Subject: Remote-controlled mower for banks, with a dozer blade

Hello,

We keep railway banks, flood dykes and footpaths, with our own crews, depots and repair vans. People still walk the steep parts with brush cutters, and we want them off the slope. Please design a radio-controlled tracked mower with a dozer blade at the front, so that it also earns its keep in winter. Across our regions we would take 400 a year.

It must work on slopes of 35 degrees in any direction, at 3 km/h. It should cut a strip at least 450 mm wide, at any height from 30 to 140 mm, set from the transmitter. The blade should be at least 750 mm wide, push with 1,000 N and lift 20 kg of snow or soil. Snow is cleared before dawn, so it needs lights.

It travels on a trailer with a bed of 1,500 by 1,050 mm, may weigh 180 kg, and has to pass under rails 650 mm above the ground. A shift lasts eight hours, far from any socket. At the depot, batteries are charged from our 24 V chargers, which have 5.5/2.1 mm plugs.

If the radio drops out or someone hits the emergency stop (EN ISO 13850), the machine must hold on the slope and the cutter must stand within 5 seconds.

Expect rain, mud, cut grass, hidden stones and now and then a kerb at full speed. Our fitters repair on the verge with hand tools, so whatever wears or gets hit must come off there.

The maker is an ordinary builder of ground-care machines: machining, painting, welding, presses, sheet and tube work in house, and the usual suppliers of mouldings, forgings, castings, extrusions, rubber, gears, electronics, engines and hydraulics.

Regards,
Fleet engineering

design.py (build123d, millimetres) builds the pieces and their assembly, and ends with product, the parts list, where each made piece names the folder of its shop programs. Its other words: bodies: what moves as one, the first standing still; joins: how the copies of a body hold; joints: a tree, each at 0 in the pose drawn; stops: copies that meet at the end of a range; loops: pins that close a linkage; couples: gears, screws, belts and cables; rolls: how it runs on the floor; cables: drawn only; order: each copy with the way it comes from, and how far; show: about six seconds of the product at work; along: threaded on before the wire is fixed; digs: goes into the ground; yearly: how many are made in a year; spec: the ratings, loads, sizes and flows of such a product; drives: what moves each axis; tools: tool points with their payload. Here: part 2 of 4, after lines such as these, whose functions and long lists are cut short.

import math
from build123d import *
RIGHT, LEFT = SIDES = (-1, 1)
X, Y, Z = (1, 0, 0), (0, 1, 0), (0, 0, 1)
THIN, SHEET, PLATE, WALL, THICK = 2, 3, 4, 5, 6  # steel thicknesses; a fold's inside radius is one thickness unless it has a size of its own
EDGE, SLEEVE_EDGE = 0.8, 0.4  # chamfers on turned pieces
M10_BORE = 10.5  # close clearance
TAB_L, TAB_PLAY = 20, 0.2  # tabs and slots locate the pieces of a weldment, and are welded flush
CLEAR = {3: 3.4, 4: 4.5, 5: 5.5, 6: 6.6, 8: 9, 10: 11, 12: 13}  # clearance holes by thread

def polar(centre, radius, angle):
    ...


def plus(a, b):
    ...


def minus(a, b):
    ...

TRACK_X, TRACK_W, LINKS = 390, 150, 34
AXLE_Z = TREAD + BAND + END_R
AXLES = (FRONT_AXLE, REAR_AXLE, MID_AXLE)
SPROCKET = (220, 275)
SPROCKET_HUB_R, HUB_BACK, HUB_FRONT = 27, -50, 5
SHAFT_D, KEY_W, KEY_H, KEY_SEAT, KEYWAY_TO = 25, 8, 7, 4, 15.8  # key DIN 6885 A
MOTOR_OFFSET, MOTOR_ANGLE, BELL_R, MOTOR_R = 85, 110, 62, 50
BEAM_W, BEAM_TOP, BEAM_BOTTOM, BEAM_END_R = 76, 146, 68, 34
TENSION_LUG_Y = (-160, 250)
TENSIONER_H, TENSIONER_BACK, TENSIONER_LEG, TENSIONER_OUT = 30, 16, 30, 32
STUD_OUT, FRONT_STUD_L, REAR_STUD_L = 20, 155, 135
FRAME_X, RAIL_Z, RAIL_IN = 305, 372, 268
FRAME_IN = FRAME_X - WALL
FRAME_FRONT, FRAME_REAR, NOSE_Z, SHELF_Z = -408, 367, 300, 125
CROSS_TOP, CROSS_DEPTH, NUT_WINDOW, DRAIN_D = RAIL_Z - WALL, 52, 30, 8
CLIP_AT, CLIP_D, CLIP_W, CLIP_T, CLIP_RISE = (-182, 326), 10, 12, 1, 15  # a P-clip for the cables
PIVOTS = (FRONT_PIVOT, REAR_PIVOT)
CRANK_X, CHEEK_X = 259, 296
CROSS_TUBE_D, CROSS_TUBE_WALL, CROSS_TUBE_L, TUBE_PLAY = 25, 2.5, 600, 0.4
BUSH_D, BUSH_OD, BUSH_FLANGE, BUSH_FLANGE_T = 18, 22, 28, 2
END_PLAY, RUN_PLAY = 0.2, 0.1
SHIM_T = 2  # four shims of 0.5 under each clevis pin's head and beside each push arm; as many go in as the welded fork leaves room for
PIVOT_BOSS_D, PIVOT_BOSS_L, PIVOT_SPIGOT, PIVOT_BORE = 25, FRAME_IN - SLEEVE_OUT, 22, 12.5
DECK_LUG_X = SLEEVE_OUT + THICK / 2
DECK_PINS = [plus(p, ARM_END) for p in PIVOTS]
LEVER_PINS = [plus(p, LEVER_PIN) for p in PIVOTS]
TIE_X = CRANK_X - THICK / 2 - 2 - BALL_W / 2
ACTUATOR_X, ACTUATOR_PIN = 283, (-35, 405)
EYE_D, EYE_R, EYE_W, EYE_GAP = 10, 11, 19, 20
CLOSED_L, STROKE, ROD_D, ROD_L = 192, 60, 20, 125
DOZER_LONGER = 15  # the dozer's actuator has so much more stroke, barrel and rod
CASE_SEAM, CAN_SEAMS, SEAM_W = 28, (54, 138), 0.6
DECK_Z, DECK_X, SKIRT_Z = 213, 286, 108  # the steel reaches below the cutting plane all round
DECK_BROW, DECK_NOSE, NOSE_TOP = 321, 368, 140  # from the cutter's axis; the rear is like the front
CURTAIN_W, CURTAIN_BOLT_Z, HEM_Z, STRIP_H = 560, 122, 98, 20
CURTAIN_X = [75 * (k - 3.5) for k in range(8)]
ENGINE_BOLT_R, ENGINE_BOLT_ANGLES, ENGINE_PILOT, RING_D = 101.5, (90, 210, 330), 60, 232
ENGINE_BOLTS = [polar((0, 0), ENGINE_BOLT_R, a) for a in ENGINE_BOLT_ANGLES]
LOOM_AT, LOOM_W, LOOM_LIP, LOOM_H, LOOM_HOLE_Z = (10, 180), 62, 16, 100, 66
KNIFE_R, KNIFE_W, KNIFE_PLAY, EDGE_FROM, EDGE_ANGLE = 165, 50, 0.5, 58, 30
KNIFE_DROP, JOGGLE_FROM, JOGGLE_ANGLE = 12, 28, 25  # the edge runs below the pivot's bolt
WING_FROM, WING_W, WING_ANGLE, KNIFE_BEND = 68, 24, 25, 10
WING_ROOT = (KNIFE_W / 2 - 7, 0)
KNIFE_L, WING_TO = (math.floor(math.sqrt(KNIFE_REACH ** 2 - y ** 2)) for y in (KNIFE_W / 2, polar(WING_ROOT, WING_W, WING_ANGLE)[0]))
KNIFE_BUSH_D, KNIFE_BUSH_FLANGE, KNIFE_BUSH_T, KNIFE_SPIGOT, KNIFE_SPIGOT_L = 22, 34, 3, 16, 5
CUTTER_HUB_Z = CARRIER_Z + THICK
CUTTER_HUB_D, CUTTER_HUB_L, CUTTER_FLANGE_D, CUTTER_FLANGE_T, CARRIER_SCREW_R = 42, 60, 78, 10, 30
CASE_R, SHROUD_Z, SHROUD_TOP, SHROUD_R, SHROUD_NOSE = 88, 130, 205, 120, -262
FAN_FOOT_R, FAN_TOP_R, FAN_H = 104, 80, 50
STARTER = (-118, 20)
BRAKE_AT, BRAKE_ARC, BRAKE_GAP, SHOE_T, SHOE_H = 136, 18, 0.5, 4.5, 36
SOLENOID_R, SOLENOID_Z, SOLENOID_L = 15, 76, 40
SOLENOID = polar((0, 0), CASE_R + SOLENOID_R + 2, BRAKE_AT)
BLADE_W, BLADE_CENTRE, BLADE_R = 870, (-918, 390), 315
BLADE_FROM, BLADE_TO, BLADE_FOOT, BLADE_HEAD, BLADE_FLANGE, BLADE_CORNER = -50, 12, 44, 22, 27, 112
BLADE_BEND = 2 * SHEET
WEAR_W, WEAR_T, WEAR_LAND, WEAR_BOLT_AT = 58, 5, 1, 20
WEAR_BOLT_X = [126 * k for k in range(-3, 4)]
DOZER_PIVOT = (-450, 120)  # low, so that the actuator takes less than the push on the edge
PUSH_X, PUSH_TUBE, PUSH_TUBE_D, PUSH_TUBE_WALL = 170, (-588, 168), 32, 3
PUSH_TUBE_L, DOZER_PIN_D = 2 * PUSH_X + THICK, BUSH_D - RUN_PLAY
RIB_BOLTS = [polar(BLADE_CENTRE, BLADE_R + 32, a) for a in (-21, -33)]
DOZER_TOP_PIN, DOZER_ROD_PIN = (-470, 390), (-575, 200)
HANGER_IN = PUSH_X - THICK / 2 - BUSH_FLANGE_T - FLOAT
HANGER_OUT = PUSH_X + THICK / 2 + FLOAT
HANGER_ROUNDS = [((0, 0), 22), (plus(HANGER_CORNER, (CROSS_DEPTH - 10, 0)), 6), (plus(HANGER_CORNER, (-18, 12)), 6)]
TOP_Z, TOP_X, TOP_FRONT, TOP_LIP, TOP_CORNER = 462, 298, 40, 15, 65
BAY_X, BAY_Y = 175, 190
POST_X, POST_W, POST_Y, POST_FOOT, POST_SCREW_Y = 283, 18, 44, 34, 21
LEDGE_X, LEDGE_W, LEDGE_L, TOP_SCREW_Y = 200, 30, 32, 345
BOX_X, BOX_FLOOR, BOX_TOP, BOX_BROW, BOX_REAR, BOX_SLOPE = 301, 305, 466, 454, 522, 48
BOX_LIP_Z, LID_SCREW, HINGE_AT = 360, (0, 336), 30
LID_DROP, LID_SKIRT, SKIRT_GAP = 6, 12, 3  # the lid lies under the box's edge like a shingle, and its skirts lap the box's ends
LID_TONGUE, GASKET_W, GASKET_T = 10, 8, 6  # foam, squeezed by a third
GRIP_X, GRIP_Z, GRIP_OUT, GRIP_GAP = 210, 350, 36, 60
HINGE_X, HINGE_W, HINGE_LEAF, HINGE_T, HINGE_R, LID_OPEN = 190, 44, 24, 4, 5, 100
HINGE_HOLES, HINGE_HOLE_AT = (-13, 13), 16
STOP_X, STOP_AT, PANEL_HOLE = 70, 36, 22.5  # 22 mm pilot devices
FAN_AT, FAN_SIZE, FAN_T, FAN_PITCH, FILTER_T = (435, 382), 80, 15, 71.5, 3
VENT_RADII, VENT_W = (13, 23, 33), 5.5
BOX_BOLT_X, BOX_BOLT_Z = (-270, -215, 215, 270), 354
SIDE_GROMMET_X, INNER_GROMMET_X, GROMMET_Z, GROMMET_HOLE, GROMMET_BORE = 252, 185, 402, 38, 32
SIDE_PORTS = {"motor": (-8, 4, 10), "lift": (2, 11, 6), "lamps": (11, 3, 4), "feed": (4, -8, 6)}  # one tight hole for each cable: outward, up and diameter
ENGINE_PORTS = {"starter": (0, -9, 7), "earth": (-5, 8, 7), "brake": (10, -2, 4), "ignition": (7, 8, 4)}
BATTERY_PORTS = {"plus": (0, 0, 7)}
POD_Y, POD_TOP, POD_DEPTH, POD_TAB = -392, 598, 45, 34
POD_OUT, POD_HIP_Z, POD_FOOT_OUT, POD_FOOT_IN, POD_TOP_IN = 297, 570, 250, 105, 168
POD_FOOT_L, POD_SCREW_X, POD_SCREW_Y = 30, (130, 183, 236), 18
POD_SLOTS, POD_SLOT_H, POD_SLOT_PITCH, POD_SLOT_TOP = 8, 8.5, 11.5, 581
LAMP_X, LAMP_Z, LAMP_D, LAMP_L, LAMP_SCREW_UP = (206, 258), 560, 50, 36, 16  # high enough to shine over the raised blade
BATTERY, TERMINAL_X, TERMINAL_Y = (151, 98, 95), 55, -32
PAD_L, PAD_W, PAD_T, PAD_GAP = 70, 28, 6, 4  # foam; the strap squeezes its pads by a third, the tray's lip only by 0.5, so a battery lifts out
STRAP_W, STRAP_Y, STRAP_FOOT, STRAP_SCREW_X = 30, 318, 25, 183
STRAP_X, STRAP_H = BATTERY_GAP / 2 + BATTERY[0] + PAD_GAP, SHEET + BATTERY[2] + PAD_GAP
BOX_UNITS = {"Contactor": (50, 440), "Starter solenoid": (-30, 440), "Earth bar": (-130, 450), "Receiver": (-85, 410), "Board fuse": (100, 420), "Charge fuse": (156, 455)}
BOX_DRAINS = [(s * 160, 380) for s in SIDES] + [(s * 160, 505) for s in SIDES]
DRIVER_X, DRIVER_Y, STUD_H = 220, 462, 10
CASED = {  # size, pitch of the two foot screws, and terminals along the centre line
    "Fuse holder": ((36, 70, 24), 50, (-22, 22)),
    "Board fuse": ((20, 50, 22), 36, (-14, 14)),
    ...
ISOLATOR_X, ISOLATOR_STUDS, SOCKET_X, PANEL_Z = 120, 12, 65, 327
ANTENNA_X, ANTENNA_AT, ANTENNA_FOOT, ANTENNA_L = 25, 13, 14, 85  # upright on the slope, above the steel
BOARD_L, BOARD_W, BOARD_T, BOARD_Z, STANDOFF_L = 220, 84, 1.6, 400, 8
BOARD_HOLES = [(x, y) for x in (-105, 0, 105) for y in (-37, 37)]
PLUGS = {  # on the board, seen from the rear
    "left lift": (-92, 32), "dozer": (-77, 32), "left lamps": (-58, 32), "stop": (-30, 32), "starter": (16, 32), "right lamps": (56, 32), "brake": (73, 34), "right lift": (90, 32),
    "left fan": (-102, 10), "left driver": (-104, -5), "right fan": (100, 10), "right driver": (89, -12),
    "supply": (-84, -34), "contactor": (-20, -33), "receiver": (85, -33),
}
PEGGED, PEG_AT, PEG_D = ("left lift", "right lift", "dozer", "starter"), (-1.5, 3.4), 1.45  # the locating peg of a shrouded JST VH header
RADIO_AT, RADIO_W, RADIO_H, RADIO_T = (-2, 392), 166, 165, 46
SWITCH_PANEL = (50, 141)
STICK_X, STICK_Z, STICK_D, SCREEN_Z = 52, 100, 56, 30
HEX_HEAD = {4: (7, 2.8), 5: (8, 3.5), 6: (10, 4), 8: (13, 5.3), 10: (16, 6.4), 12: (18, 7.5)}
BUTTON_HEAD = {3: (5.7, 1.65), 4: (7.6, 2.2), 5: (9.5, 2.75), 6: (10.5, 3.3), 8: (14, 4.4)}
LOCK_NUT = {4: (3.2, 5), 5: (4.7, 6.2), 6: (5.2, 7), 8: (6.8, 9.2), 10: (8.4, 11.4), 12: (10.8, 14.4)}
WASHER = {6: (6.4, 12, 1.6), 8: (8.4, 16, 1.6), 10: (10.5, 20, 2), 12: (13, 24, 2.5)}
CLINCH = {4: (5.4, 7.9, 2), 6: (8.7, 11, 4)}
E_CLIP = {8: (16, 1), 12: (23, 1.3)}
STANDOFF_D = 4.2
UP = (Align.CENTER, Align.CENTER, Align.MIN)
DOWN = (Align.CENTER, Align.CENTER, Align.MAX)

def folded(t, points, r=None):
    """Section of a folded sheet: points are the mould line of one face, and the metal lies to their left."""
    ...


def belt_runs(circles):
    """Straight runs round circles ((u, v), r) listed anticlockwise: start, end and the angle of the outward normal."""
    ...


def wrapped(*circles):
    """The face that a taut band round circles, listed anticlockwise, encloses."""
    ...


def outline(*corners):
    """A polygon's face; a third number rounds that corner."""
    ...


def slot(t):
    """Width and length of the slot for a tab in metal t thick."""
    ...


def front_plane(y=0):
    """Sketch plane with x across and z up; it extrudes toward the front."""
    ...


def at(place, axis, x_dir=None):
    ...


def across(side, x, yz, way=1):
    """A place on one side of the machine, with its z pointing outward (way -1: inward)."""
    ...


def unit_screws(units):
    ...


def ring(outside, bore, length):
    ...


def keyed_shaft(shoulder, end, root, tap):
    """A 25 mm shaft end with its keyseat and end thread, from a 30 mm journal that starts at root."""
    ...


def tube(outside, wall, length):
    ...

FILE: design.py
def actuator_rod(longer):
    """Its eye is the origin."""
    with BuildPart() as rod:
        with Locations((0, 0, EYE_R)):
            Cylinder(ROD_D / 2, ROD_L + longer + EYE_R, align=DOWN)
        chamfer(rod.edges().group_by(Axis.Z)[-1], 2)
        with Locations(*[(s * EYE_W, 0, 0) for s in SIDES]):
            Box(EYE_W, 2 * ROD_D, 3 * EYE_R, mode=Mode.SUBTRACT)
        with Locations(at((0, 0, 0), X)):
            Hole(EYE_D / 2 + 0.05)
    return rod.part


def make_actuator_rod():
    return actuator_rod(0)


def make_dozer_actuator_rod():
    return actuator_rod(DOZER_LONGER)


# ---------------------------------------------------------------- deck and cutter

def make_deck():
    """A pan that is welded shut at its four corners; its origin is the cutter's axis on the top face."""
    brow, nose, lip = (DECK_BROW, 0), (DECK_NOSE, NOSE_TOP - DECK_Z), (DECK_NOSE, SKIRT_Z - DECK_Z)
    end, flat, inside = DECK_BROW - 11, DECK_X - 2 * SHEET, DECK_X - SHEET - 0.5
    with BuildPart() as deck:
        with BuildSketch(Plane.YZ):
            add(folded(SHEET, [lip, nose, brow, *[(-y, z) for y, z in (brow, nose, lip)]]))
        extrude(amount=inside, both=True)
        with Locations(*[(s * DECK_X, 0, 0) for s in SIDES]):
            Box(2 * (DECK_X - flat + 2), 2 * end + 10, 10, mode=Mode.SUBTRACT)  # corner reliefs
        with BuildSketch(Plane.XZ):
            add(folded(SHEET, [(DECK_X, -4 * SHEET), (DECK_X, 0), (-DECK_X, 0), (-DECK_X, -4 * SHEET)]))
        extrude(amount=end, both=True)
        with BuildSketch(Plane.YZ.offset(-DECK_X), Plane.YZ.offset(DECK_X - SHEET)):
            add(outline((0, -8), (0, lip[1]), (*lip, 6), (*nose, 6), (DECK_BROW + 5, -8)))
            mirror(about=Plane.YZ)
        extrude(amount=SHEET)
        Hole(ENGINE_PILOT / 2 + 0.25, SHEET)
        with Locations(*ENGINE_BOLTS):
            Hole(CLEAR[8] / 2, SHEET)
        with Locations(*[(s * DECK_LUG_X, y) for s in SIDES for y, _ in DECK_PINS]):
            Box(*slot(THICK), 2 * SHEET, mode=Mode.SUBTRACT)
        with Locations(*[at((x, s * DECK_NOSE, CURTAIN_BOLT_Z - DECK_Z), Y) for s in SIDES for x in CURTAIN_X]):
            Hole(CLEAR[6] / 2, SHEET)
    return deck.part


def make_engine_ring():
    """Doubles the deck under the engine's foot"""
    with BuildPart() as doubler:
        add(ring(RING_D, RING_D - 90, PLATE))
        with Locations(*ENGINE_BOLTS):
            Hole(CLEAR[8] / 2)
    return doubler.part


def make_deck_lug():
    """Hangs the deck from a crank's arm"""
    foot = DECK_Z - DECK_PINS[0][1]
    with BuildPart() as lug:
        with BuildSketch(Plane.YZ):
            add(wrapped(((0, 0), 16), ((0, foot - 20), 34)))
            with Locations((0, foot)):
                Rectangle(100, 80, align=(Align.CENTER, Align.MAX), mode=Mode.SUBTRACT)
                Rectangle(TAB_L, 2 * SHEET)
            Circle(PIVOT_BORE / 2, mode=Mode.SUBTRACT)
        extrude(amount=THICK / 2, both=True)
    return lug.part


def make_loom_bracket():
    """The engine's cables pass its grommet and are tied to its two small holes"""
    half = LOOM_W / 2
    with BuildPart() as bracket:
        with BuildSketch():
            add(folded(THIN, [(-LOOM_LIP, -half), (THIN / 2, -half), (THIN / 2, half), (-LOOM_LIP, half)]))
        extrude(amount=LOOM_H)
        with Locations(at((0, 0, LOOM_HOLE_Z), X)):
            Hole(GROMMET_HOLE / 2, THIN)
        with Locations(*[at((0, s * 7, LOOM_HOLE_Z - GROMMET_HOLE / 2 - 9), X) for s in SIDES]):
            Hole(CLEAR[5] / 2, THIN)
    return bracket.part


def make_curtain():
    """Rubber hem outside the deck's steel lip; the origin lies on the row of bolts."""
    top, hem = STRIP_H / 2 + 1, HEM_Z - CURTAIN_BOLT_Z
    with BuildPart() as flap:
        with BuildSketch():
            with Locations((0, top)):
                RectangleRounded(CURTAIN_W, top - hem, 6, align=(Align.CENTER, Align.MAX))
            with Locations(*[(x, 0) for x in CURTAIN_X]):
                Circle(CLEAR[6] / 2, mode=Mode.SUBTRACT)
        extrude(amount=SHEET)
    return flap.part


def make_curtain_strip():
    with BuildPart() as strip:
        with BuildSketch():
            RectangleRounded(CURTAIN_W, STRIP_H, 6)
            with Locations(*[(x, 0) for x in CURTAIN_X]):
                Circle(CLEAR[6] / 2, mode=Mode.SUBTRACT)
        extrude(amount=SHEET)
    return strip.part


def make_cutter_hub():
    """Keyed to the crankshaft"""
    with BuildPart() as hub:
        Cylinder(CUTTER_FLANGE_D / 2, CUTTER_FLANGE_T, align=UP)
        Cylinder(CUTTER_HUB_D / 2, CUTTER_HUB_L, align=UP)
        rims = hub.edges().filter_by(GeomType.CIRCLE)
        chamfer(rims.group_by(SortBy.RADIUS)[-1] + rims.group_by(Axis.Z)[-1], EDGE)
        with Locations((0, 0, CUTTER_HUB_L)):
            CounterSinkHole(SHAFT_D / 2, SHAFT_D / 2 + EDGE, counter_sink_angle=90)
        with Locations(*[(0, s * CARRIER_SCREW_R) for s in SIDES]):
            Hole(4)  # M8
        Box(KEYWAY_TO, KEY_W, CUTTER_HUB_L, align=(Align.MIN, Align.CENTER, Align.MIN), mode=Mode.SUBTRACT)
    return hub.part


def make_blade_carrier():
    """Carries a swinging blade at each end"""
    with BuildPart() as bar:
        with BuildSketch():
            add(wrapped(((-KNIFE_R, 0), KNIFE_W / 2), ((0, 0), CARRIER_SCREW_R + 14)))
            mirror(about=Plane.YZ)
            Circle(M10_BORE / 2, mode=Mode.SUBTRACT)
            with Locations(*[(s * KNIFE_R, 0) for s in SIDES]):
                Circle(KNIFE_SPIGOT / 2, mode=Mode.SUBTRACT)
            with Locations(*[(0, s * CARRIER_SCREW_R) for s in SIDES]):
                Circle(CLEAR[8] / 2, mode=Mode.SUBTRACT)
        extrude(amount=THICK)
    return bar.part


def swing_blade_blank():
    """The blade before grinding: it is cranked down to z = 0, leads with -y and trails a wing that passes under the carrier."""
    half, heel = KNIFE_W / 2, WING_ROOT[0] - 5
    joggle_to = JOGGLE_FROM + KNIFE_DROP / math.tan(math.radians(JOGGLE_ANGLE))
    with BuildPart() as blade:
        with BuildSketch(Plane.XZ):
            add(folded(PLATE, [(-half, KNIFE_DROP), (JOGGLE_FROM, KNIFE_DROP), (joggle_to, 0), (KNIFE_L, 0)], KNIFE_BEND))
        extrude(amount=half, both=True)
        with BuildSketch():
            add(outline((0, -half), (KNIFE_L, -half), (KNIFE_L, heel), (WING_FROM - 6, heel, 3), (WING_FROM - 6, half, 3), (0, half)))
            Circle(half)
            Circle((KNIFE_BUSH_D + KNIFE_PLAY) / 2, mode=Mode.SUBTRACT)
        extrude(amount=KNIFE_DROP + PLATE, mode=Mode.INTERSECT)
        with BuildSketch(Plane.YZ.offset(WING_FROM)):
            add(folded(PLATE, [(heel - 1, 0), WING_ROOT, polar(WING_ROOT, WING_W, WING_ANGLE)], KNIFE_BEND))
        extrude(amount=WING_TO - WING_FROM)
    return blade.part


def make_swing_blade():
    with BuildPart() as blade:
        add(swing_blade_blank())
        with BuildSketch(Plane.YZ.offset(EDGE_FROM)):
            edge = (-KNIFE_W / 2, 0)
            add(outline(edge, polar(edge, 3 * PLATE, EDGE_ANGLE), (-KNIFE_W / 2, 2 * PLATE)))
        extrude(amount=KNIFE_L, mode=Mode.SUBTRACT)
    return blade.part


def make_blade_bush():
    """Hardened, piloted in the carrier and clamped to it; the blade swings on its journal"""
    with BuildPart() as bush:
        Cylinder(KNIFE_BUSH_FLANGE / 2, KNIFE_BUSH_T, align=DOWN)
        Cylinder(KNIFE_BUSH_D / 2, PLATE + KNIFE_PLAY, align=UP)
        Cylinder((KNIFE_SPIGOT - RUN_PLAY) / 2, PLATE + KNIFE_PLAY + KNIFE_SPIGOT_L, align=UP)
        chamfer(bush.edges().group_by(Axis.Z)[0] + bush.edges().group_by(Axis.Z)[-1], SLEEVE_EDGE)
        Hole(M10_BORE / 2)
    return bush.part


# ---------------------------------------------------------------- engine, a bought unit

CRANK_SHOULDER = DECK_Z - CUTTER_HUB_Z - CUTTER_HUB_L
CRANK_END = CRANK_SHOULDER + CUTTER_HUB_L - 5


def make_engine_block():
    with BuildPart() as block:
        Cylinder(ENGINE_BOLT_R + 12, 16, align=UP)
        Cylinder(CASE_R, SHROUD_Z, align=UP)
        Cylinder(ENGINE_PILOT / 2, 12, align=DOWN)
        with Locations((0, -160, 80)):
            Box(70, 170, 70)
        with Locations(*[(0, -100 - 11 * k, 80) for k in range(10)]):
            Box(100, 3, 96)  # cooling fins
        with Locations((0, -232, 80)):
            Box(104, 46, 100)
        with Locations((90, -225, 92)):
            Box(90, 40, 44)  # carburettor
        with Locations((112, -225, 70)):
            Cylinder(20, 26, align=DOWN)
        with Locations((*STARTER, 118)):
            Box(80, 56, 12, align=UP)
        with Locations((*SOLENOID, SOLENOID_Z)):
            Box(2 * SOLENOID_R + 10, 2 * SOLENOID_R, 8, rotation=(0, 0, BRAKE_AT), align=DOWN)  # the brake's seat
        with Locations((-95, -55, 16)):
            Cylinder(9, 150, align=UP)  # oil filler
        with Locations(*ENGINE_BOLTS):
            Hole(4, 20)
        Cylinder(15.05, 3 * SHROUD_Z, mode=Mode.SUBTRACT)
        with Locations((0, 0, SHROUD_Z)):
            Cylinder(2 * SHROUD_R, 60, align=UP, mode=Mode.SUBTRACT)
    return block.part


def make_crankshaft():
    """With flywheel, generator rotor and fan; z points down, as the shaft's end does."""
    with BuildPart() as shaft:
        add(keyed_shaft(CRANK_SHOULDER, CRANK_END, -SHROUD_Z - 1, 10))
        with Locations((0, 0, -SHROUD_Z - 0.1)):
            Cylinder(CASE_R, 42, align=DOWN)
            Cylinder(28, 95, align=DOWN)
        with Locations((0, 0, -SHROUD_Z - 42)):
            with PolarLocations(68, 14):
                Box(34, 3, 26, align=DOWN)
    return shaft.part


def make_flywheel_brake():
    """A spring presses the shoe on the flywheel and earths the ignition, unless the solenoid holds it off, as drawn."""
    with BuildPart() as brake:
        with BuildSketch(Plane.XY.offset(SOLENOID_Z)):
            SlotArc(Edge.make_circle(CASE_R + BRAKE_GAP + SHOE_T / 2, start_angle=BRAKE_AT - BRAKE_ARC / 2, end_angle=BRAKE_AT + BRAKE_ARC / 2), SHOE_T)
        extrude(amount=SHROUD_Z + SHOE_H - SOLENOID_Z)
        with Locations((*SOLENOID, SOLENOID_Z)):
            Cylinder(SOLENOID_R, SOLENOID_L, align=UP)
    return brake.part


def shroud_plan(grow=0):
    return wrapped(((0, 0), SHROUD_R + grow), ((-58, SHROUD_NOSE + 30), 30 + grow), ((58, SHROUD_NOSE + 30), 30 + grow))


def make_engine_shroud():
    with BuildPart() as shroud:
        with BuildSketch(Plane.XY.offset(SHROUD_Z)):
            add(shroud_plan())
        extrude(amount=SHROUD_TOP - SHROUD_Z)
        with BuildSketch(Plane.YZ):
            add(outline((-SHROUD_R - 5, SHROUD_TOP, 150), (SHROUD_NOSE - 10, SHROUD_TOP - 24), (SHROUD_NOSE - 10, SHROUD_Z), (SHROUD_R + 5, SHROUD_Z), (SHROUD_R + 5, SHROUD_TOP)))
        extrude(amount=SHROUD_R + 5, both=True, mode=Mode.INTERSECT)
        fillet([e for e in shroud.edges() if e.bounding_box().min.Z > SHROUD_Z + 20 and not (e.geom_type == GeomType.LINE and abs((e % 0).X) > 0.99 and e.center().Y > SHROUD_NOSE + 1)], 12)
        slope = Plane(origin=(0, -SHROUD_R - 5, SHROUD_TOP), x_dir=X, z_dir=(0, -24, -SHROUD_R - 5 - SHROUD_NOSE + 10))
        with BuildSketch(slope.offset(-2)):
            add(outline((-66, -18, 6), (-48, -118, 12), (48, -118, 12), (66, -18, 6), (0, -60, 20)))
        extrude(amount=6, taper=25)
        with BuildSketch(slope):
            with Locations(*[(s * (82 - k), -24 - 12 * k) for s in SIDES for k in range(3)]):
                SlotOverall(16, 5)
        extrude(amount=-3, mode=Mode.SUBTRACT)
        Cylinder(CASE_R + 6, 3 * SHROUD_TOP, mode=Mode.SUBTRACT)
    return shroud.part


def make_fan_cover():
    """Recoil starter housing: slotted top, and six panels of lattice round its cone."""
    with BuildPart() as cover:
        with BuildSketch(Plane.XZ):
            add(outline((0, FAN_H + 3), (FAN_TOP_R, FAN_H, 6), (FAN_FOOT_R - 3, 5), (FAN_FOOT_R + 2, 5), (FAN_FOOT_R + 2, 0), (FAN_FOOT_R - 5, 0), (FAN_TOP_R - 3, FAN_H - 3), (0, FAN_H)))
        revolve(axis=Axis.Z)
        with BuildSketch(Plane.XY.offset(FAN_H - 6)):
            with PolarLocations(53, 30):
                SlotOverall(34, 4.6)
        extrude(amount=15, mode=Mode.SUBTRACT)
        with Locations(*[Rot(Z=60 * panel + 10.5 * column + 10) * Pos(FAN_TOP_R + 12, 0, z) for panel in range(6) for column in range(4) for z in (13, 24, 35)]):
            Box(34, 12.5, 8, mode=Mode.SUBTRACT)
        with Locations((0, 0, FAN_H)):
            Cylinder(30, 4, align=UP)
        with PolarLocations(FAN_FOOT_R + 1, 3, 56):
            Cylinder(7, 8, align=UP)
            Cylinder(4, 12, align=UP)
        grip = Plane(origin=(-84, 18, 30), x_dir=(0.1, -0.72, 0.69), z_dir=(-0.8, 0.354, 0.485))
        with Locations(grip):
            Cylinder(7, 42, align=UP)
        with BuildSketch(grip.offset(36)):
            SlotOverall(84, 20)
        extrude(amount=16, taper=12)
    return cover.part


def make_fuel_tank():
    with BuildPart() as tank:
        with BuildSketch(Plane.XY.offset(SHROUD_Z)):
            add(outline((-140, 60, 15), (-125, 162, 35), (125, 162, 35), (140, 60, 15)))
        extrude(amount=62)
        fillet(tank.edges().group_by(Axis.Z)[-1], 10)
        with Locations((104, 108, SHROUD_Z)):
            Cylinder(17, 72, align=UP)
        with Locations((104, 108, SHROUD_Z + 66)):
            Cylinder(26, 14, align=UP)
        fillet(tank.edges().group_by(Axis.Z)[-1], 4)
        with BuildSketch(Plane.XY.offset(SHROUD_Z)):
            add(shroud_plan())
        extrude(amount=100, mode=Mode.SUBTRACT)
    return tank.part


def make_air_filter():
    with BuildPart() as box:
        with BuildSketch(Plane.XY.offset(114)):
            add(outline((110, -105, 16), (96, -252, 16), (168, -252, 40), (186, -105, 24)))
        extrude(amount=76)
        fillet(box.edges().group_by(Axis.Z)[-1], 14)
        with Locations((142, -165, 190)):
            Cylinder(17, 9, align=UP)
            with PolarLocations(20, 6):
                Cylinder(5, 9, align=UP, mode=Mode.SUBTRACT)
    return box.part


def make_silencer():
    with BuildPart() as box:
        with Locations((-128, -205, 78)):
            Box(88, 130, 92)
        fillet(box.edges(), 16)
        with Locations(at((-52, -232, 80), (-1, 0, 0))):
            Cylinder(14, 36, align=UP)
        with Locations(at((-128, -270, 98), Y)):
            Hole(10, 20)
        with Locations(*[(-128, -270, z) for z in (54, 64, 74)]):
            Box(48, 6, 5, mode=Mode.SUBTRACT)
    return box.part


def make_valve_cover():
    with BuildPart() as cover:
        with BuildSketch(front_plane(-255)):
            with Locations((0, 80)):
                RectangleRounded(84, 84, 16)
        extrude(amount=26, taper=8)
        fillet(cover.edges().group_by(Axis.Y)[0], 6)
        with Locations(*[at((x, -255, 80 + z), (0, -1, 0)) for x in (-38, 38) for z in (-38, 38)]):
            Cylinder(7, 9, align=UP)
    return cover.part


def make_starter_motor():
    with BuildPart() as starter:
        with Locations((*STARTER, 118)):
            Cylinder(27, 85, align=DOWN)
        fillet(starter.edges().group_by(Axis.Z)[0], 5)
        with Locations(*[at((STARTER[0] - 24, STARTER[1], z), (-1, 0, 0)) for z in (60, 85)]):
            Cylinder(4, 14, align=UP)
    return starter.part


# ---------------------------------------------------------------- dozer

def blade_point(angle, out=0, along=0):
    """A place relative to the mouldboard's centre of curvature: out is behind its face, along is up its tangent."""
    return polar(polar((0, 0), BLADE_R + out, angle), along, angle + 90)


def blade_foot(x=0, down=0, out=0):
    """Plane on the mouldboard's flat foot, with z toward the front."""
    return Plane(origin=(x, *blade_point(BLADE_FROM, out, -down)), x_dir=X, z_dir=(0, *polar((0, 0), -1, BLADE_FROM)))


def make_mouldboard():
    head = lambda out, along: blade_point(BLADE_TO, out, along)
    square = BLADE_TO - 3
    with BuildPart() as board:
        with BuildSketch(Plane.YZ):
            with BuildLine():
                for out in (0, SHEET):
                    Line(blade_point(BLADE_FROM, out, -BLADE_FOOT), blade_point(BLADE_FROM, out))
                    CenterArc((0, 0), BLADE_R + out, BLADE_FROM, BLADE_TO - BLADE_FROM)
                    Line(head(out, 0), head(out, BLADE_HEAD - SHEET - BLADE_BEND))
                Line(blade_point(BLADE_FROM, 0, -BLADE_FOOT), blade_point(BLADE_FROM, SHEET, -BLADE_FOOT))
                Line(head(0, BLADE_HEAD - SHEET - BLADE_BEND), head(SHEET, BLADE_HEAD - SHEET - BLADE_BEND))
            make_face()
        extrude(amount=BLADE_W / 2, both=True)
        with BuildSketch(Plane(origin=(0, *blade_point(square, 0, BLADE_HEAD + 8)), x_dir=X, z_dir=(0, *polar((0, 0), -1, square)))):
            with Locations((0, -BLADE_CORNER)):
                Rectangle(BLADE_W + 20, 2 * BLADE_CORNER, align=(Align.CENTER, Align.MIN))
                SlotOverall(BLADE_W, 2 * BLADE_CORNER, mode=Mode.SUBTRACT)
        extrude(amount=40, both=True, mode=Mode.SUBTRACT)
        with BuildSketch(Plane.YZ):
            add(folded(SHEET, [head(BLADE_FLANGE, BLADE_HEAD), head(0, BLADE_HEAD), head(0, 1)], BLADE_BEND))
        extrude(amount=BLADE_W / 2 - BLADE_CORNER, both=True)
        with Locations(*[blade_foot(x, WEAR_BOLT_AT) for x in WEAR_BOLT_X]):
            Hole(CLEAR[6] / 2, SHEET)
    return board.part


def wear_strip_blank():
    """The origin lies on the row of bolts."""
    with BuildPart() as strip:
        with BuildSketch():
            with Locations((0, WEAR_BOLT_AT)):
                Rectangle(BLADE_W, WEAR_W, align=(Align.CENTER, Align.MAX))
            with Locations(*[(x, 0) for x in WEAR_BOLT_X]):
                Circle(CLEAR[6] / 2, mode=Mode.SUBTRACT)
        extrude(amount=WEAR_T)
    return strip.part


def make_wear_strip():
    """The scraping edge is bevelled at the back."""
    with BuildPart() as strip:
        add(wear_strip_blank())
        chamfer(strip.edges().group_by(Axis.Y)[0].sort_by(Axis.Z)[0], WEAR_T - WEAR_LAND)
    return strip.part


def make_blade_rib():
    """Follows the mouldboard's back"""
    low, high = BLADE_FROM + 1, BLADE_TO - 1
    with BuildPart() as rib:
        with BuildSketch(Plane.YZ):
            with BuildLine():
                CenterArc((0, 0), BLADE_R + SHEET, low, high - low)
                Line(blade_point(high, SHEET), blade_point(high, 18))
                ThreePointArc(blade_point(high, 18), blade_point(-22, 54), blade_point(low, 18))
                Line(blade_point(low, 18), blade_point(low, SHEET))
            make_face()
            with Locations(*[minus(p, BLADE_CENTRE) for p in RIB_BOLTS]):
                Circle(CLEAR[10] / 2, mode=Mode.SUBTRACT)
        extrude(amount=PLATE / 2, both=True)
    return rib.part


def make_push_arm():
    """From the hanger's pin to a rib of the mouldboard"""
    upper, lower, middle = (minus(p, DOZER_PIVOT) for p in (*RIB_BOLTS, PUSH_TUBE))
    with BuildPart() as arm:
        with BuildSketch(Plane.YZ):
            add(wrapped(((0, 0), 22), (upper, 17), (lower, 17), (middle, 26)))
            Circle(BUSH_OD / 2, mode=Mode.SUBTRACT)
            with Locations(upper, lower):
                Circle(CLEAR[10] / 2, mode=Mode.SUBTRACT)
            with Locations(middle):
                Circle((PUSH_TUBE_D + TUBE_PLAY) / 2, mode=Mode.SUBTRACT)
        extrude(amount=THICK / 2, both=True)
    return arm.part


def make_push_tube():
    return tube(PUSH_TUBE_D, PUSH_TUBE_WALL, PUSH_TUBE_L)


def make_tube_plug():
    """Closes the push tube"""
    with BuildPart() as plug:
        Cylinder(PUSH_TUBE_D / 2, 4, align=UP)
        fillet(plug.edges().group_by(Axis.Z)[-1], 2)
        Cylinder(PUSH_TUBE_D / 2 - PUSH_TUBE_WALL + 0.02, 12, align=DOWN)
    return plug.part


def make_push_lug():
    """Takes the dozer actuator's rod"""
    eye = minus(DOZER_ROD_PIN, PUSH_TUBE)
    with BuildPart() as lug:
        with BuildSketch(Plane.YZ):
            add(wrapped(((0, 0), 24), (eye, 14)))
            Circle((PUSH_TUBE_D + TUBE_PLAY) / 2, mode=Mode.SUBTRACT)
            with Locations(eye):
                Circle((EYE_D + 0.2) / 2, mode=Mode.SUBTRACT)
        extrude(amount=PLATE / 2, both=True)
    return lug.part


# ---------------------------------------------------------------- covers

def make_top_plate():
    edge, front, rear = TOP_X - 2 * SHEET, TOP_FRONT + 2 * SHEET, FRAME_REAR - 1
    with BuildPart() as plate:
        with BuildSketch():
            add(outline((-edge, front), (-BAY_X, front), (-BAY_X, BAY_Y, 15), (BAY_X, BAY_Y, 15), (BAY_X, front), (edge, front), (edge, rear, TOP_CORNER), (-edge, rear, TOP_CORNER)))
            with Locations(*[(s * LEDGE_X, TOP_SCREW_Y) for s in SIDES]):
                Circle(CLEAR[6] / 2, mode=Mode.SUBTRACT)
        extrude(amount=-SHEET)
        with BuildSketch(front_plane(rear - TOP_CORNER - 4)):
            add(folded(SHEET, [(TOP_X, -TOP_LIP), (TOP_X, 0), (edge - 1, 0)]))
            mirror(about=Plane.YZ)
        extrude(amount=rear - TOP_CORNER - 4 - front - 1)
        with BuildSketch(Plane.YZ.offset(BAY_X), Plane.YZ.offset(1 - edge)):
            add(folded(SHEET, [(front + 1, 0), (TOP_FRONT, 0), (TOP_FRONT, -TOP_LIP)]))
        extrude(amount=edge - 1 - BAY_X)
    return plate.part


def make_post():
    high = TOP_Z - SHEET - RAIL_Z
    with BuildPart() as post:
        with BuildSketch(Plane.YZ):
            add(folded(SHEET, [(SHEET - POST_FOOT, 0), (SHEET, 0), (SHEET, high - SHEET), (POST_FOOT, high - SHEET)]))
        extrude(amount=POST_W / 2, both=True)
        with Locations((0, POST_SCREW_Y - POST_Y)):
            Hole(CLEAR[5] / 2, SHEET)
    return post.part


def on_slope(down, out=0):
    """A place (y, z) by the box's sloping back: down from its brow, and out from its face."""
    return polar(polar((BOX_BROW, BOX_TOP), down, -BOX_SLOPE), out, 90 - BOX_SLOPE)


def eave_at(y, out):
    """How far down the slope a plane that lies so far out of it reaches y."""
    return (y - on_slope(0, out)[0]) / math.cos(math.radians(BOX_SLOPE))


def slope_plane(x=0, down=0, out=0):
    """Plane on the box's sloping back; z points outward and y down the slope."""
    return Plane(origin=(x, *on_slope(down, out)), x_dir=X, z_dir=(0, *polar((0, 0), 1, 90 - BOX_SLOPE)))


def hinge_screws(way):
    """On the box (way -1) or on the lid (way 1)."""
    return [slope_plane(s * HINGE_X + x, HINGE_AT + way * HINGE_HOLE_AT, -LID_DROP * (way > 0)).location for s in SIDES for x in HINGE_HOLES]


BOARD_PLANE = Plane(origin=(0, FRAME_REAR + STANDOFF_L, BOARD_Z), x_dir=(-1, 0, 0), z_dir=Y)
FLOOR_SCREWS = unit_screws(BOX_UNITS) + [p for s in SIDES for p in unit_screws({"Motor driver": (s * DRIVER_X, DRIVER_Y)})]
PANEL_Y = BOX_REAR - THIN
STOP_SEAT, ANTENNA = slope_plane(STOP_X, HINGE_AT + STOP_AT, -LID_DROP).location, slope_plane(ANTENNA_X, ANTENNA_AT).location


def make_box():
    """Rear lip, floor, front wall, top and the start of the slope, in one sheet."""
    with BuildPart() as box:
        with BuildSketch(Plane.YZ):
            add(folded(THIN, [on_slope(HINGE_AT - 1), (BOX_BROW, BOX_TOP), (FRAME_REAR, BOX_TOP), (FRAME_REAR, BOX_FLOOR), (PANEL_Y, BOX_FLOOR), (PANEL_Y, BOX_LIP_Z)]))
        extrude(amount=BOX_X, both=True)
        wall = [(x, BOX_BOLT_Z, CLEAR[8]) for x in BOX_BOLT_X] + [(s * x, GROMMET_Z, GROMMET_HOLE) for s in SIDES for x in (SIDE_GROMMET_X, INNER_GROMMET_X)] + [(x, BOARD_Z + z, STANDOFF_D) for x, z in BOARD_HOLES]
        panel = [(ISOLATOR_X, PANEL_Z, PANEL_HOLE), (SOCKET_X, PANEL_Z, 8.2), (*LID_SCREW, CLINCH[6][0])]
        for y, holes in ((FRAME_REAR + THIN, wall), (PANEL_Y, panel)):
            with BuildSketch(front_plane(y)):
                for x, z, d in holes:
                    with Locations((x, z)):
                        Circle(d / 2)
            extrude(amount=THIN, mode=Mode.SUBTRACT)
        with Locations(*[(*p, BOX_FLOOR) for p in FLOOR_SCREWS]):
            Hole(CLEAR[5] / 2, THIN)
        with Locations(*[(*p, BOX_FLOOR) for p in BOX_DRAINS]):
            Hole(DRAIN_D / 2, THIN)
        with Locations(*hinge_screws(-1)):
            Hole(CLINCH[4][0] / 2, THIN)
        with Locations(ANTENNA):
            Hole(CLEAR[6] / 2, THIN)
    return box.part


def make_box_end():
    """With the fan's grille, and stepped down under the lid; the origin is the fan's axis."""
    step, r = -LID_DROP - THIN - 0.5, 2 * THIN
    corners = [(FRAME_REAR, BOX_FLOOR, r), (PANEL_Y, BOX_FLOOR, r), (*on_slope(eave_at(PANEL_Y, step), step), r), (*on_slope(HINGE_AT - 1, step), 1), (*on_slope(HINGE_AT - 1), 1),
               (BOX_BROW, BOX_TOP, r), (FRAME_REAR, BOX_TOP, r)]
    with BuildPart() as end:
        with BuildSketch(Plane.YZ):
            add(outline(*[minus(c, (*FAN_AT, 0)) for c in corners]))
            for r in VENT_RADII:
                web = math.degrees((VENT_W / 2 + 2) / r)
                for a in range(0, 360, 90):
                    SlotArc(Edge.make_circle(r, start_angle=a + web, end_angle=a + 90 - web), VENT_W, mode=Mode.SUBTRACT)
            with GridLocations(FAN_PITCH, FAN_PITCH, 2, 2):
                Circle(CLEAR[4] / 2, mode=Mode.SUBTRACT)
        extrude(amount=THIN / 2, both=True)
    return end.part


def make_ledge():
    """Carries the top plate's rear edge"""
    with BuildPart() as ledge:
        with BuildSketch(Plane.YZ):
            add(folded(PLATE, [(0, -LEDGE_L), (0, 0), (-LEDGE_L, 0)]))
        extrude(amount=LEDGE_W / 2, both=True)
        with Locations((0, TOP_SCREW_Y - FRAME_REAR)):
            Hole(CLINCH[6][0] / 2, PLATE)
    return ledge.part


def make_lid():
    """Closes the box's back and carries the stop button. Its lip is the grip, and guards isolator and socket from rain and knocks"""
    half, leg, eave = BOX_X + SKIRT_GAP, GRIP_Z + 3 * THIN, eave_at(BOX_REAR, -LID_DROP)
    top = slope_plane(0, HINGE_AT + 1, -LID_DROP)
    with BuildPart() as lid:
        with BuildSketch(Plane.YZ):
            add(folded(THIN, [(BOX_REAR, leg), on_slope(eave, -LID_DROP), on_slope(HINGE_AT + 1, -LID_DROP)]))
        extrude(amount=half, both=True)
        with BuildSketch(top):
            Rectangle(2 * BOX_X - 2, LID_TONGUE + 1, align=(Align.CENTER, Align.MAX))
        extrude(amount=-THIN)
        with BuildSketch(Plane(origin=top.origin, x_dir=X, z_dir=-top.y_dir)):
            add(folded(THIN, [(half + 2 * THIN, -LID_SKIRT), (half + 2 * THIN, 0), (half - 1, 0)]))
            mirror(about=Plane.YZ)
        extrude(amount=HINGE_AT + 3 * THIN - eave)
        with BuildSketch(Plane.YZ.offset(GRIP_GAP / 2), Plane.YZ.offset(-GRIP_X)):
            add(folded(THIN, [(BOX_REAR + GRIP_OUT, GRIP_Z + THIN), (BOX_REAR, GRIP_Z + THIN), (BOX_REAR, leg + 1)]))
        extrude(amount=GRIP_X - GRIP_GAP / 2)
        fillet(lid.edges().filter_by(Axis.Z).group_by(Axis.Y)[-1], 10)
        with BuildSketch(front_plane(BOX_REAR)):
            with Locations((LID_SCREW[0], LID_SCREW[1] - 14)):
                RectangleRounded(30, leg - LID_SCREW[1] + 20, 6, align=(Align.CENTER, Align.MIN))
            with Locations(LID_SCREW):
                Circle(CLEAR[6] / 2, mode=Mode.SUBTRACT)
        extrude(amount=THIN)
        with Locations(*hinge_screws(1)):
            Hole(CLINCH[4][0] / 2, THIN)
        with Locations(STOP_SEAT):
            Hole(PANEL_HOLE / 2, THIN)
    return lid.part


def make_lid_gasket():
    """Under the box's edge; the lid's tongue closes on it"""
    with BuildPart() as strip:
        Box(2 * BOX_X, GASKET_W, GASKET_T, align=DOWN)
    return strip.part


def make_battery_strap():
    """Holds both batteries down on their mats, through foam pads"""
    foot = STRAP_X + SHEET + STRAP_FOOT
    with BuildPart() as strap:
        with BuildSketch(Plane.XZ):
            add(folded(SHEET, [(-foot, 0), (-STRAP_X, 0), (-STRAP_X, STRAP_H), (STRAP_X, STRAP_H), (STRAP_X, 0), (foot, 0)]))
        extrude(amount=STRAP_W / 2, both=True)
        with Locations(*[(s * STRAP_SCREW_X, 0) for s in SIDES]):
            Hole(CLEAR[6] / 2, SHEET)
    return strap.part

def make_battery_pad():
    return slab(PAD_L, PAD_W, PAD_T, 5)


def make_battery_mat():
    return slab(BATTERY[0] - 5, BATTERY[1] - 5, SHEET, 5)


def pod(side):
    """Slotted face, with a roof, a rear tab for the lamps, a slanted inner cheek and a foot that is screwed to the crossmember."""
    between = lambda a, b, z: a[0] + (b[0] - a[0]) * (z - a[1]) / (b[1] - a[1])
    eave, foot = POD_TOP - 2 * THIN, CROSS_TOP + 2 * THIN
    foot_in, top_in, foot_out, hip = (POD_FOOT_IN, foot), (POD_TOP_IN, eave), (POD_FOOT_OUT, foot), (POD_OUT, POD_HIP_Z)
    slant = Vector(POD_TOP_IN - POD_FOOT_IN, 0, eave - foot)
    with BuildPart() as part:
        with BuildSketch(Plane.XZ):
            add(outline(foot_in, foot_out, (*hip, 8), (POD_OUT, eave), top_in))
            for z in (POD_SLOT_TOP - k * POD_SLOT_PITCH for k in range(POD_SLOTS)):
                x0, x1 = between(foot_in, top_in, z) + 11, min(between(foot_out, hip, z), POD_OUT) - 9
                with Locations(((x0 + x1) / 2, z)):
                    SlotOverall(x1 - x0, POD_SLOT_H, mode=Mode.SUBTRACT)
        extrude(amount=-THIN)
        with BuildSketch(Plane.YZ.offset(POD_TOP_IN + 1)):
            add(folded(THIN, [(POD_DEPTH, POD_TOP - POD_TAB), (POD_DEPTH, POD_TOP), (0, POD_TOP), (0, eave - 1)]))
        extrude(amount=POD_OUT - POD_TOP_IN - 1)
        with BuildSketch(Plane(origin=Vector(POD_FOOT_IN, 0, foot) + slant.normalized() * 4, x_dir=Y, z_dir=slant)):
            add(folded(THIN, [(POD_DEPTH - 8, 2 * THIN), (0, 2 * THIN), (0, -0.5)]))
        extrude(amount=slant.length - 5)
        with BuildSketch(Plane.YZ.offset(POD_FOOT_IN + 1)):
            add(folded(THIN, [(0, foot + 1), (0, CROSS_TOP), (POD_FOOT_L, CROSS_TOP)]))
        extrude(amount=POD_FOOT_OUT - POD_FOOT_IN - 2)
        with Locations(*[(x, POD_SCREW_Y, CROSS_TOP) for x in POD_SCREW_X]):
            Hole(CLEAR[5] / 2, THIN)
        with Locations(*[at((x, POD_DEPTH, LAMP_Z + LAMP_SCREW_UP), Y) for x in LAMP_X]):
            Hole(CLEAR[5] / 2, THIN)
        if side == RIGHT:
            mirror(about=Plane.YZ, mode=Mode.REPLACE)
    return part.part


def make_right_pod():
    return pod(RIGHT)


def make_left_pod():
    return pod(LEFT)


# ---------------------------------------------------------------- electrics

def make_control_board():
    """The bare board"""
    with BuildPart() as board:
        with BuildSketch():
            Rectangle(BOARD_L, BOARD_W)
            with Locations(*BOARD_HOLES):
                Circle(3.2 / 2, mode=Mode.SUBTRACT)
            with Locations(*[plus(PLUGS[name], PEG_AT) for name in PEGGED]):
                Circle(PEG_D / 2, mode=Mode.SUBTRACT)
        extrude(amount=BOARD_T)
    return board.part


def make_lamp():
    """Its back is z = 0."""
    with BuildPart() as lamp:
        Cylinder(LAMP_D / 2, LAMP_L, align=UP)
        chamfer(lamp.edges().group_by(Axis.Z)[0], 3)
        with Locations((0, LAMP_SCREW_UP)):
            Cylinder(2.5, 12, align=UP, mode=Mode.SUBTRACT)
    return lamp.part


def make_lamp_lens():
    with BuildPart() as lens:
        Cylinder(LAMP_D / 2 - 1, 2.5, align=UP)
        with Locations((0, 0), *[polar((0, 0), 16, 45 * k) for k in range(8)]):
            Cone(5.8, 3, 4.5, align=UP)
    return lens.part


def make_battery():
    with BuildPart() as battery:
        Box(*BATTERY, align=UP)
        fillet(battery.edges().group_by(Axis.Z)[-1] + battery.edges().filter_by(Axis.Z), 3)
        with Locations(*[(s * TERMINAL_X, TERMINAL_Y, BATTERY[2]) for s in SIDES]):
            Cylinder(6, 8, align=UP)
    return battery.part


def cased(name, can=0, fins=0):
    """A bought electric unit on a foot with two M5 holes; can is the diameter of a round body, fins their number on each side."""
    (width, length, high), pitch, terminals = CASED[name]
    with BuildPart() as unit:
        Box(width, length, 10 if can else high, align=UP)
        fillet(unit.edges().filter_by(Axis.Z), 3)
        if can:
            Cylinder(can / 2, high, align=UP)
            fillet(unit.edges().group_by(Axis.Z)[-1], 3)
        if fins:
            with Locations(*[(s * (width / 2 - 6 - 8 * k), 0, high) for s in SIDES for k in range(fins)]):
                Box(5, length, 10, align=DOWN, mode=Mode.SUBTRACT)
        for y in terminals:
            with Locations((0, y, high)):
                Cylinder(4, STUD_H, align=UP)
        with Locations(*[(0, s * pitch / 2) for s in SIDES]):
            Cylinder(2.5, 9, align=UP, mode=Mode.SUBTRACT)
    return unit.part


def make_fan():
    with BuildPart() as fan:
        with BuildSketch():
            RectangleRounded(FAN_SIZE, FAN_SIZE, 4)
            Circle(FAN_SIZE / 2 - 2, mode=Mode.SUBTRACT)
            Circle(15)
            with GridLocations(FAN_PITCH, FAN_PITCH, 2, 2):
                Circle(CLEAR[4] / 2, mode=Mode.SUBTRACT)
        extrude(amount=FAN_T)
        with Locations((0, 0, FAN_T / 2)):
            with PolarLocations(26, 7):
                Box(26, 16, 1.2, rotation=(35, 0, 0))
    return fan.part


def make_fan_filter():
    """Filter mat in its frame"""
    with BuildPart() as frame:
        add(slab(FAN_SIZE, FAN_SIZE, FILTER_T, 4))
        with GridLocations(FAN_PITCH, FAN_PITCH, 2, 2):
            Hole(CLEAR[4] / 2)
        with Locations((0, 0, 0), (0, 0, FILTER_T)):
            Cylinder(FAN_SIZE / 2 - 2, 1, mode=Mode.SUBTRACT)
    return frame.part


def grommet(*ports):
    """A port is a hole's place and diameter."""
    with BuildPart() as part:
        Cylinder(GROMMET_HOLE / 2 + 1.5, THIN + 4)
        fillet(part.edges().filter_by(GeomType.CIRCLE), 1)
        with BuildSketch():
            Circle(GROMMET_HOLE)
            Circle(GROMMET_HOLE / 2, mode=Mode.SUBTRACT)
        extrude(amount=THIN / 2, both=True, mode=Mode.SUBTRACT)
        for x, y, d in ports:
            with Locations((x, y)):
                Hole(d / 2)
    return part.part


def make_grommet():
    return grommet((0, 0, GROMMET_BORE))


def make_side_grommet():
    return grommet(*SIDE_PORTS.values())


def make_engine_grommet():
    return grommet(*ENGINE_PORTS.values())


def make_battery_grommet():
    return grommet(*BATTERY_PORTS.values())


def make_cable_clip():
    """P-clip; its screw is the z axis and its loop lies toward +y."""
    with BuildPart() as clip:
        with BuildSketch(Plane.YZ):
            with Locations((-CLIP_W / 2, 0)):
                Rectangle(CLIP_RISE + CLIP_W / 2, 2 * CLIP_T, align=Align.MIN)
            with Locations((CLIP_RISE, CLIP_D / 2 + CLIP_T)):
                Circle(CLIP_D / 2 + CLIP_T)
                Circle(CLIP_D / 2, mode=Mode.SUBTRACT)
        extrude(amount=CLIP_W / 2, both=True)
        Hole(CLEAR[5] / 2)
    return clip.part


def make_stop_button():
    with BuildPart() as button:
        Cylinder(15, 12, align=UP)
        Cylinder(11, 16, align=DOWN)
        with Locations((0, 0, 12)):
            Cylinder(9, 6, align=UP)
        with Locations((0, 0, 18)):
            Cylinder(20, 11, align=UP)
        fillet(button.edges().group_by(Axis.Z)[-1], 7)
    return button.part


def make_stop_contacts():
    with BuildPart() as block:
        Box(36, 30, 38, align=DOWN)
        Cylinder(11, 15, align=DOWN, mode=Mode.SUBTRACT)
    return block.part


def make_isolator():
    """Its shoulder is z = 0; the key stands outside."""
    with BuildPart() as switch:
        Box(46, 32, 34, align=DOWN)
        fillet(switch.edges().filter_by(Axis.Z), 8)
        Cylinder(11, 16, align=UP)
        Box(20, 6, 34, align=UP)
        with Locations(*[(s * ISOLATOR_STUDS, 0, -34) for s in SIDES]):
            Cylinder(4, STUD_H, align=DOWN)
    return switch.part


def make_charge_socket():
    with BuildPart() as socket:
        Cylinder(5, 2, align=UP)
        Cylinder(4, 8, align=DOWN)
        Cylinder(3.25, 13, align=DOWN)
        with Locations((0, 0, 2)):
            Hole(2.8, 9)
    return socket.part


def make_antenna():
    """Its foot stands square on the slope, and its knuckle sets the whip upright."""
    with BuildPart() as antenna:
        Cylinder(5, ANTENNA_FOOT, align=UP)
        Cylinder(3, 10, align=DOWN)
        with Locations(Pos(0, 0, ANTENNA_FOOT) * Rot(X=BOX_SLOPE)):
            Cylinder(6, 11, rotation=(0, 90, 0))
            Cone(4.5, 3.5, ANTENNA_L, align=UP)
    return antenna.part


def make_thumb_screw():
    with BuildPart() as screw:
        Cylinder(6, 10, align=UP)
        with Locations((0, 0, 10)):
            Cylinder(12, 5, align=UP)
        Cylinder(3, 10, align=DOWN)
    return screw.part


def hinge_leaf(way):
    """Half of a friction hinge about x; the leaf lies toward y times way, and the lid's is cranked down. A heel on the box's leaf stops it open."""
    third, seat = HINGE_W / 3, -HINGE_R - LID_DROP * (way > 0)
    with BuildPart() as leaf:
        with BuildSketch(Plane.XY.offset(seat)):
            add(outline((-HINGE_W / 2, way * (HINGE_R + 0.5)), (HINGE_W / 2, way * (HINGE_R + 0.5)), (HINGE_W / 2, way * HINGE_LEAF, 4), (-HINGE_W / 2, way * HINGE_LEAF, 4)))
            with Locations(*[(x, way * HINGE_HOLE_AT) for x in HINGE_HOLES]):
                Circle(CLEAR[4] / 2, mode=Mode.SUBTRACT)
        extrude(amount=HINGE_T)
        for x in ((0,) if way > 0 else (-third, third)):
            with BuildSketch(Plane.YZ.offset(x)):
                Circle(HINGE_R)
                add(outline((0, -HINGE_R), (way * (HINGE_R + 0.5), seat), (way * 2 * HINGE_R, seat), (way * 2 * HINGE_R, HINGE_T - HINGE_R), (0, HINGE_T - HINGE_R)))
            extrude(amount=third / 2 - 0.05, both=True)
        with Locations(at((0, 0, 0), X)):
            Cylinder(2.5, HINGE_W - 1, mode=Mode.SUBTRACT if way > 0 else Mode.ADD)
        if way < 0:
            with BuildSketch(Plane.YZ):
                stop = lambda r: polar(polar((0, 0), r, LID_OPEN), HINGE_T - HINGE_R, LID_OPEN + 90)
                add(outline(stop(HINGE_R + 0.6), stop(HINGE_R + 3), (-HINGE_R - 5, 2), (-HINGE_R - 5, -2), (-HINGE_R - 0.6, -2), (-HINGE_R - 0.6, 3), (-3, HINGE_R + 0.6)))
            extrude(amount=third / 2 - 0.5, both=True)
    return leaf.part


# ---------------------------------------------------------------- transmitter, a bought unit; z is up and its face is y = 0

def make_transmitter():
    half = RADIO_W / 2
    with BuildPart() as case:
        with BuildSketch(Plane.XZ) as face:
            add(outline((-half + 5, 4, 18), (half - 5, 4, 18), (half, 95, 200), (half - 2, RADIO_H - 20, 20), (25, RADIO_H, 60), (-25, RADIO_H, 60), (-half + 2, RADIO_H - 20, 20), (-half, 95, 200)))
        extrude(amount=-RADIO_T)
        fillet(case.edges().group_by(Axis.Y)[0] + case.edges().group_by(Axis.Y)[-1], 9)
        with BuildSketch(front_plane(RADIO_T / 2)):
            add(face.sketch_local)
            offset(amount=-SEAM_W, mode=Mode.SUBTRACT)
        extrude(amount=SEAM_W, mode=Mode.SUBTRACT)  # the seam of its two shells
        with BuildSketch(front_plane(1)):
            add(outline((-52, 60, 10), (52, 60, 10), (half - 3, 76, 10), (half - 3, 132, 10), (30, 152, 20), (-30, 152, 20), (-half + 3, 132, 10), (-half + 3, 76, 10)))
        extrude(amount=4)
        with Locations(*[(s * 56, RADIO_T / 2, 0) for s in SIDES]):
            Box(14, RADIO_T - 4, 12, align=UP)
        with Locations((0, RADIO_T / 2, RADIO_H - 4)):
            Box(44, 18, 11, align=UP)
        with Locations(*[at((s * 64, y, RADIO_H - 22), (s * 0.3, 0, 1)) for s in SIDES for y in (16, 32)]):
            Cone(2, 3, 20, align=UP)
        with Locations(*[(s * (half - 17), 0, 18 + 11 * k) for s in SIDES for k in range(4)]):
            Box(30, 3, 2.5, mode=Mode.SUBTRACT)  # grip
        with Locations(*[at((s * SWITCH_PANEL[0], -3, SWITCH_PANEL[1]), (0, -1, 0), X) * Rot(Z=-s * 20) for s in SIDES]):
            Box(34, 17, 12, align=DOWN)
        with Locations(*[at((s * STICK_X, -3, STICK_Z), (0, -1, 0)) for s in SIDES]):
            Hole(STICK_D / 2, 12)
        with BuildSketch(front_plane(-3)):
            with Locations((0, STICK_Z - 15), *[(s * STICK_X, STICK_Z - STICK_D / 2 - 6) for s in SIDES]):
                SlotOverall(16, 6)  # strap eye and trim rockers
        extrude(amount=2)
        with Locations(*[at((x, -3, STICK_Z - z), (0, -1, 0)) for x in (-12, -4, 4, 12) for z in (24, 29)]):
            Hole(1.2, 1.5)  # sounder
        with Locations((0, 0, SCREEN_Z)):
            Box(60, 4, 38, mode=Mode.SUBTRACT)
    return case.part


def make_gimbal():
    with BuildPart() as gimbal:
        Cylinder(STICK_D / 2, 12, align=DOWN)
        Box(34, 30, 10, mode=Mode.SUBTRACT)
        Cylinder(2, 22, align=(Align.CENTER, Align.CENTER, Align.CENTER))
        with Locations((0, 0, 10)):
            Cylinder(4, 14, align=UP)
    return gimbal.part


def slab(width, height, t, r):
    with BuildPart() as part:
        with BuildSketch():
            RectangleRounded(width, height, r)
        extrude(amount=t)
    return part.part


def make_keypad():
    with BuildPart() as pad:
        add(slab(13, 40, 1, 5))
        with GridLocations(1, 12.5, 1, 3):
            Cylinder(4.5, 3, align=UP)
    return pad.part


def make_power_switch():
    with BuildPart() as switch:
        add(slab(28, 38, 1.5, 6))
        Box(9, 12, 5, align=UP)
    return switch.part


def make_switch_panel():
    with BuildPart() as panel:
        add(slab(32, 15, 1, 4))
        with GridLocations(15, 1, 2, 1):
            Cylinder(4, 3, align=UP)
            Cone(1.5, 2.5, 14, align=UP)
    return panel.part


def make_trim_knob():
    with BuildPart() as knob:
        Cone(6.5, 5.5, 10, align=UP)
    return knob.part


# ---------------------------------------------------------------- standard parts

def hex_bolt(d, length):
    flats, head = HEX_HEAD[d]
    with BuildPart() as bolt:
        with BuildSketch():
            RegularPolygon(flats / 2, 6, major_radius=False)
        extrude(amount=head)
        Cylinder(d / 2, length, align=DOWN)
    return bolt.part


def button_screw(d, length):
    across_head, head = BUTTON_HEAD[d]
    with BuildPart() as screw:
        with BuildSketch(Plane.XZ):
            with BuildLine():
                Polyline((0.3 * across_head, head), (0, head), (0, -length), (d / 2, -length), (d / 2, 0), (across_head / 2, 0), (across_head / 2, 0.15 * head))
                RadiusArc((0.3 * across_head, head), (across_head / 2, 0.15 * head), across_head / 2)
            make_face()
        revolve(axis=Axis.Z)
        with BuildSketch(Plane.XY.offset(head)):
            RegularPolygon(0.31 * d, 6, major_radius=False)
        extrude(amount=-0.55 * head, mode=Mode.SUBTRACT)
    return screw.part


def nut(d, high, flats=None, collar=0):
    flats = flats or HEX_HEAD[d][0]
    with BuildPart() as part:
        with BuildSketch():
            RegularPolygon(flats / 2, 6, major_radius=False)
        extrude(amount=high)
        if collar:
            Cylinder(0.46 * flats, collar, align=UP)
        Hole(d / 2)
    return part.part


def lock_nut(d):
    return nut(d, LOCK_NUT[d][0], collar=LOCK_NUT[d][1])


def washer(d):
    bore, outside, t = WASHER[d]
    return ring(outside, bore, t)


def threaded_rod(d, length):
    with BuildPart() as rod:
        Cylinder(d / 2, length, align=DOWN)
    return rod.part


def clinch_nut(d):
    shank, body, high = CLINCH[d]
    with BuildPart() as part:
        Cylinder(body / 2, high, align=UP)
        Cylinder(shank / 2, 0.9, align=DOWN)
        Hole(d / 2)
    return part.part


def e_clip(groove):
    outside, t = E_CLIP[groove]
    with BuildPart() as clip:
        add(ring(outside, groove, t))
        Box(outside, 0.85 * groove, t, align=(Align.MIN, Align.CENTER, Align.MIN), mode=Mode.SUBTRACT)
    return clip.part


# ---------------------------------------------------------------- places; the right side comes first

def actuator_at(x, pin, eye, out=0):
    """An actuator's case, from its rear pin toward its rod's eye; out=1 gives the rod."""
    return at((x, *(eye if out else pin)), (0, *minus(eye, pin)), X)


def shifted(places, z):
    return [p * Pos(0, 0, z) for p in places]


def flipped(places, z=0):
    return [p * Pos(0, 0, z) * Rot(X=180) for p in places]


def clips(pins, grip, groove):
    """In the pins' grooves, mouth downward."""
    return [at(p.position, Plane(p).z_dir, (0, 0, -1)) for p in shifted(pins, -grip - END_PLAY - E_CLIP[groove][1] - 0.05)]


ROLLERS = [across(s, TRACK_X, axle) for axle in AXLES for s in SIDES]
ROLLER_FACES = [at((s * TRACK_X, *axle), (f, 0, 0), Y) for axle in AXLES for s in SIDES for f in SIDES]
BEAM_FACES = [(s * TRACK_X + f * BEAM_W / 2, f, end, way) for end, way in enumerate((1, -1)) for s in SIDES for f in SIDES]
TENSIONERS = [at((x, *AXLES[end]), (f, 0, 0), (0, way, 0)) for x, f, end, way in BEAM_FACES]
STUDS = [p * at((TENSIONER_LEG - WALL, 0, STUD_OUT), (-1, 0, 0), Y) for p in TENSIONERS]
TENSION_LUGS = [at((x, TENSION_LUG_Y[end], AXLE_Z), (0, way, 0), (f, 0, 0)) for x, f, end, way in BEAM_FACES]
STUD_NUTS = [p * Pos(STUD_OUT, 0, 0) * Rot(Z=90) for p in TENSION_LUGS]
STUD_WASHERS = shifted(STUD_NUTS, THICK / 2) + flipped(STUD_NUTS, -THICK / 2)
AXLE_WASHERS = shifted(TENSIONERS, WALL) + shifted(ROLLER_FACES[8:], BEAM_W / 2)
GEARMOTORS = [at((s * FRAME_X, *SPROCKET), (s, 0, 0), (0, *polar((0, 0), 1, MOTOR_ANGLE))) for s in SIDES]
SHAFTS = [at((s * FRAME_X, *SPROCKET), (s, 0, 0), (0, 0, -1)) for s in SIDES]
SHAFT_WASHERS = shifted(SHAFTS, TRACK_X - FRAME_X + HUB_FRONT)
CRANK_EYES = [(s, p) for p in PIVOTS + tuple(DECK_PINS) for s in SIDES]
ACTUATORS = [(s * ACTUATOR_X, ACTUATOR_PIN, LEVER_PINS[0]) for s in SIDES] + [(0, DOZER_TOP_PIN, DOZER_ROD_PIN)]
EYE_HEAD_X = EYE_GAP / 2 + PLATE + SHIM_T
EYE_PINS = [across(s, ACTUATOR_X + EYE_HEAD_X, ACTUATOR_PIN) for s in SIDES] + [across(LEFT, EYE_HEAD_X, p) for p in (DOZER_TOP_PIN, DOZER_ROD_PIN)]
LEVER_PIN_SEATS = [across(s, CHEEK_X + THICK / 2 + SHIM_T, LEVER_PINS[0]) for s in SIDES]
DOZER_PINS = [across(s, HANGER_OUT + THICK + SHIM_T, DOZER_PIVOT) for s in SIDES]
WEB_FROM, WEB_TO, WEB_OUT = belt_runs(HANGER_ROUNDS)[0]
HANGER_WEBS = [Pos(s * (HANGER_IN + HANGER_OUT) / 2, *DOZER_PIVOT) * at(Vector(0, *plus(WEB_FROM, WEB_TO)) / 2, (0, *polar((0, 0), 1, WEB_OUT)), X) for s in SIDES]
CABLE_CLIPS = [at((s * FRAME_IN, *CLIP_AT), (-s, 0, 0), (0, -s, 0)) for s in SIDES]
ROD_ENDS = [at((s * TIE_X, *pin), X, (0, way, 0)) for pin, way in zip(LEVER_PINS, (1, -1)) for s in SIDES]
TIE_WASHERS = [across(s, CRANK_X - THICK / 2, pin, -1) for pin in LEVER_PINS for s in SIDES]
ENGINE, CRANKSHAFT = Pos(0, 0, DECK_Z), at((0, 0, DECK_Z), (0, 0, -1), X)
ENGINE_WASHERS = flipped([ENGINE * Pos(*p) for p in ENGINE_BOLTS], -SHEET - PLATE)
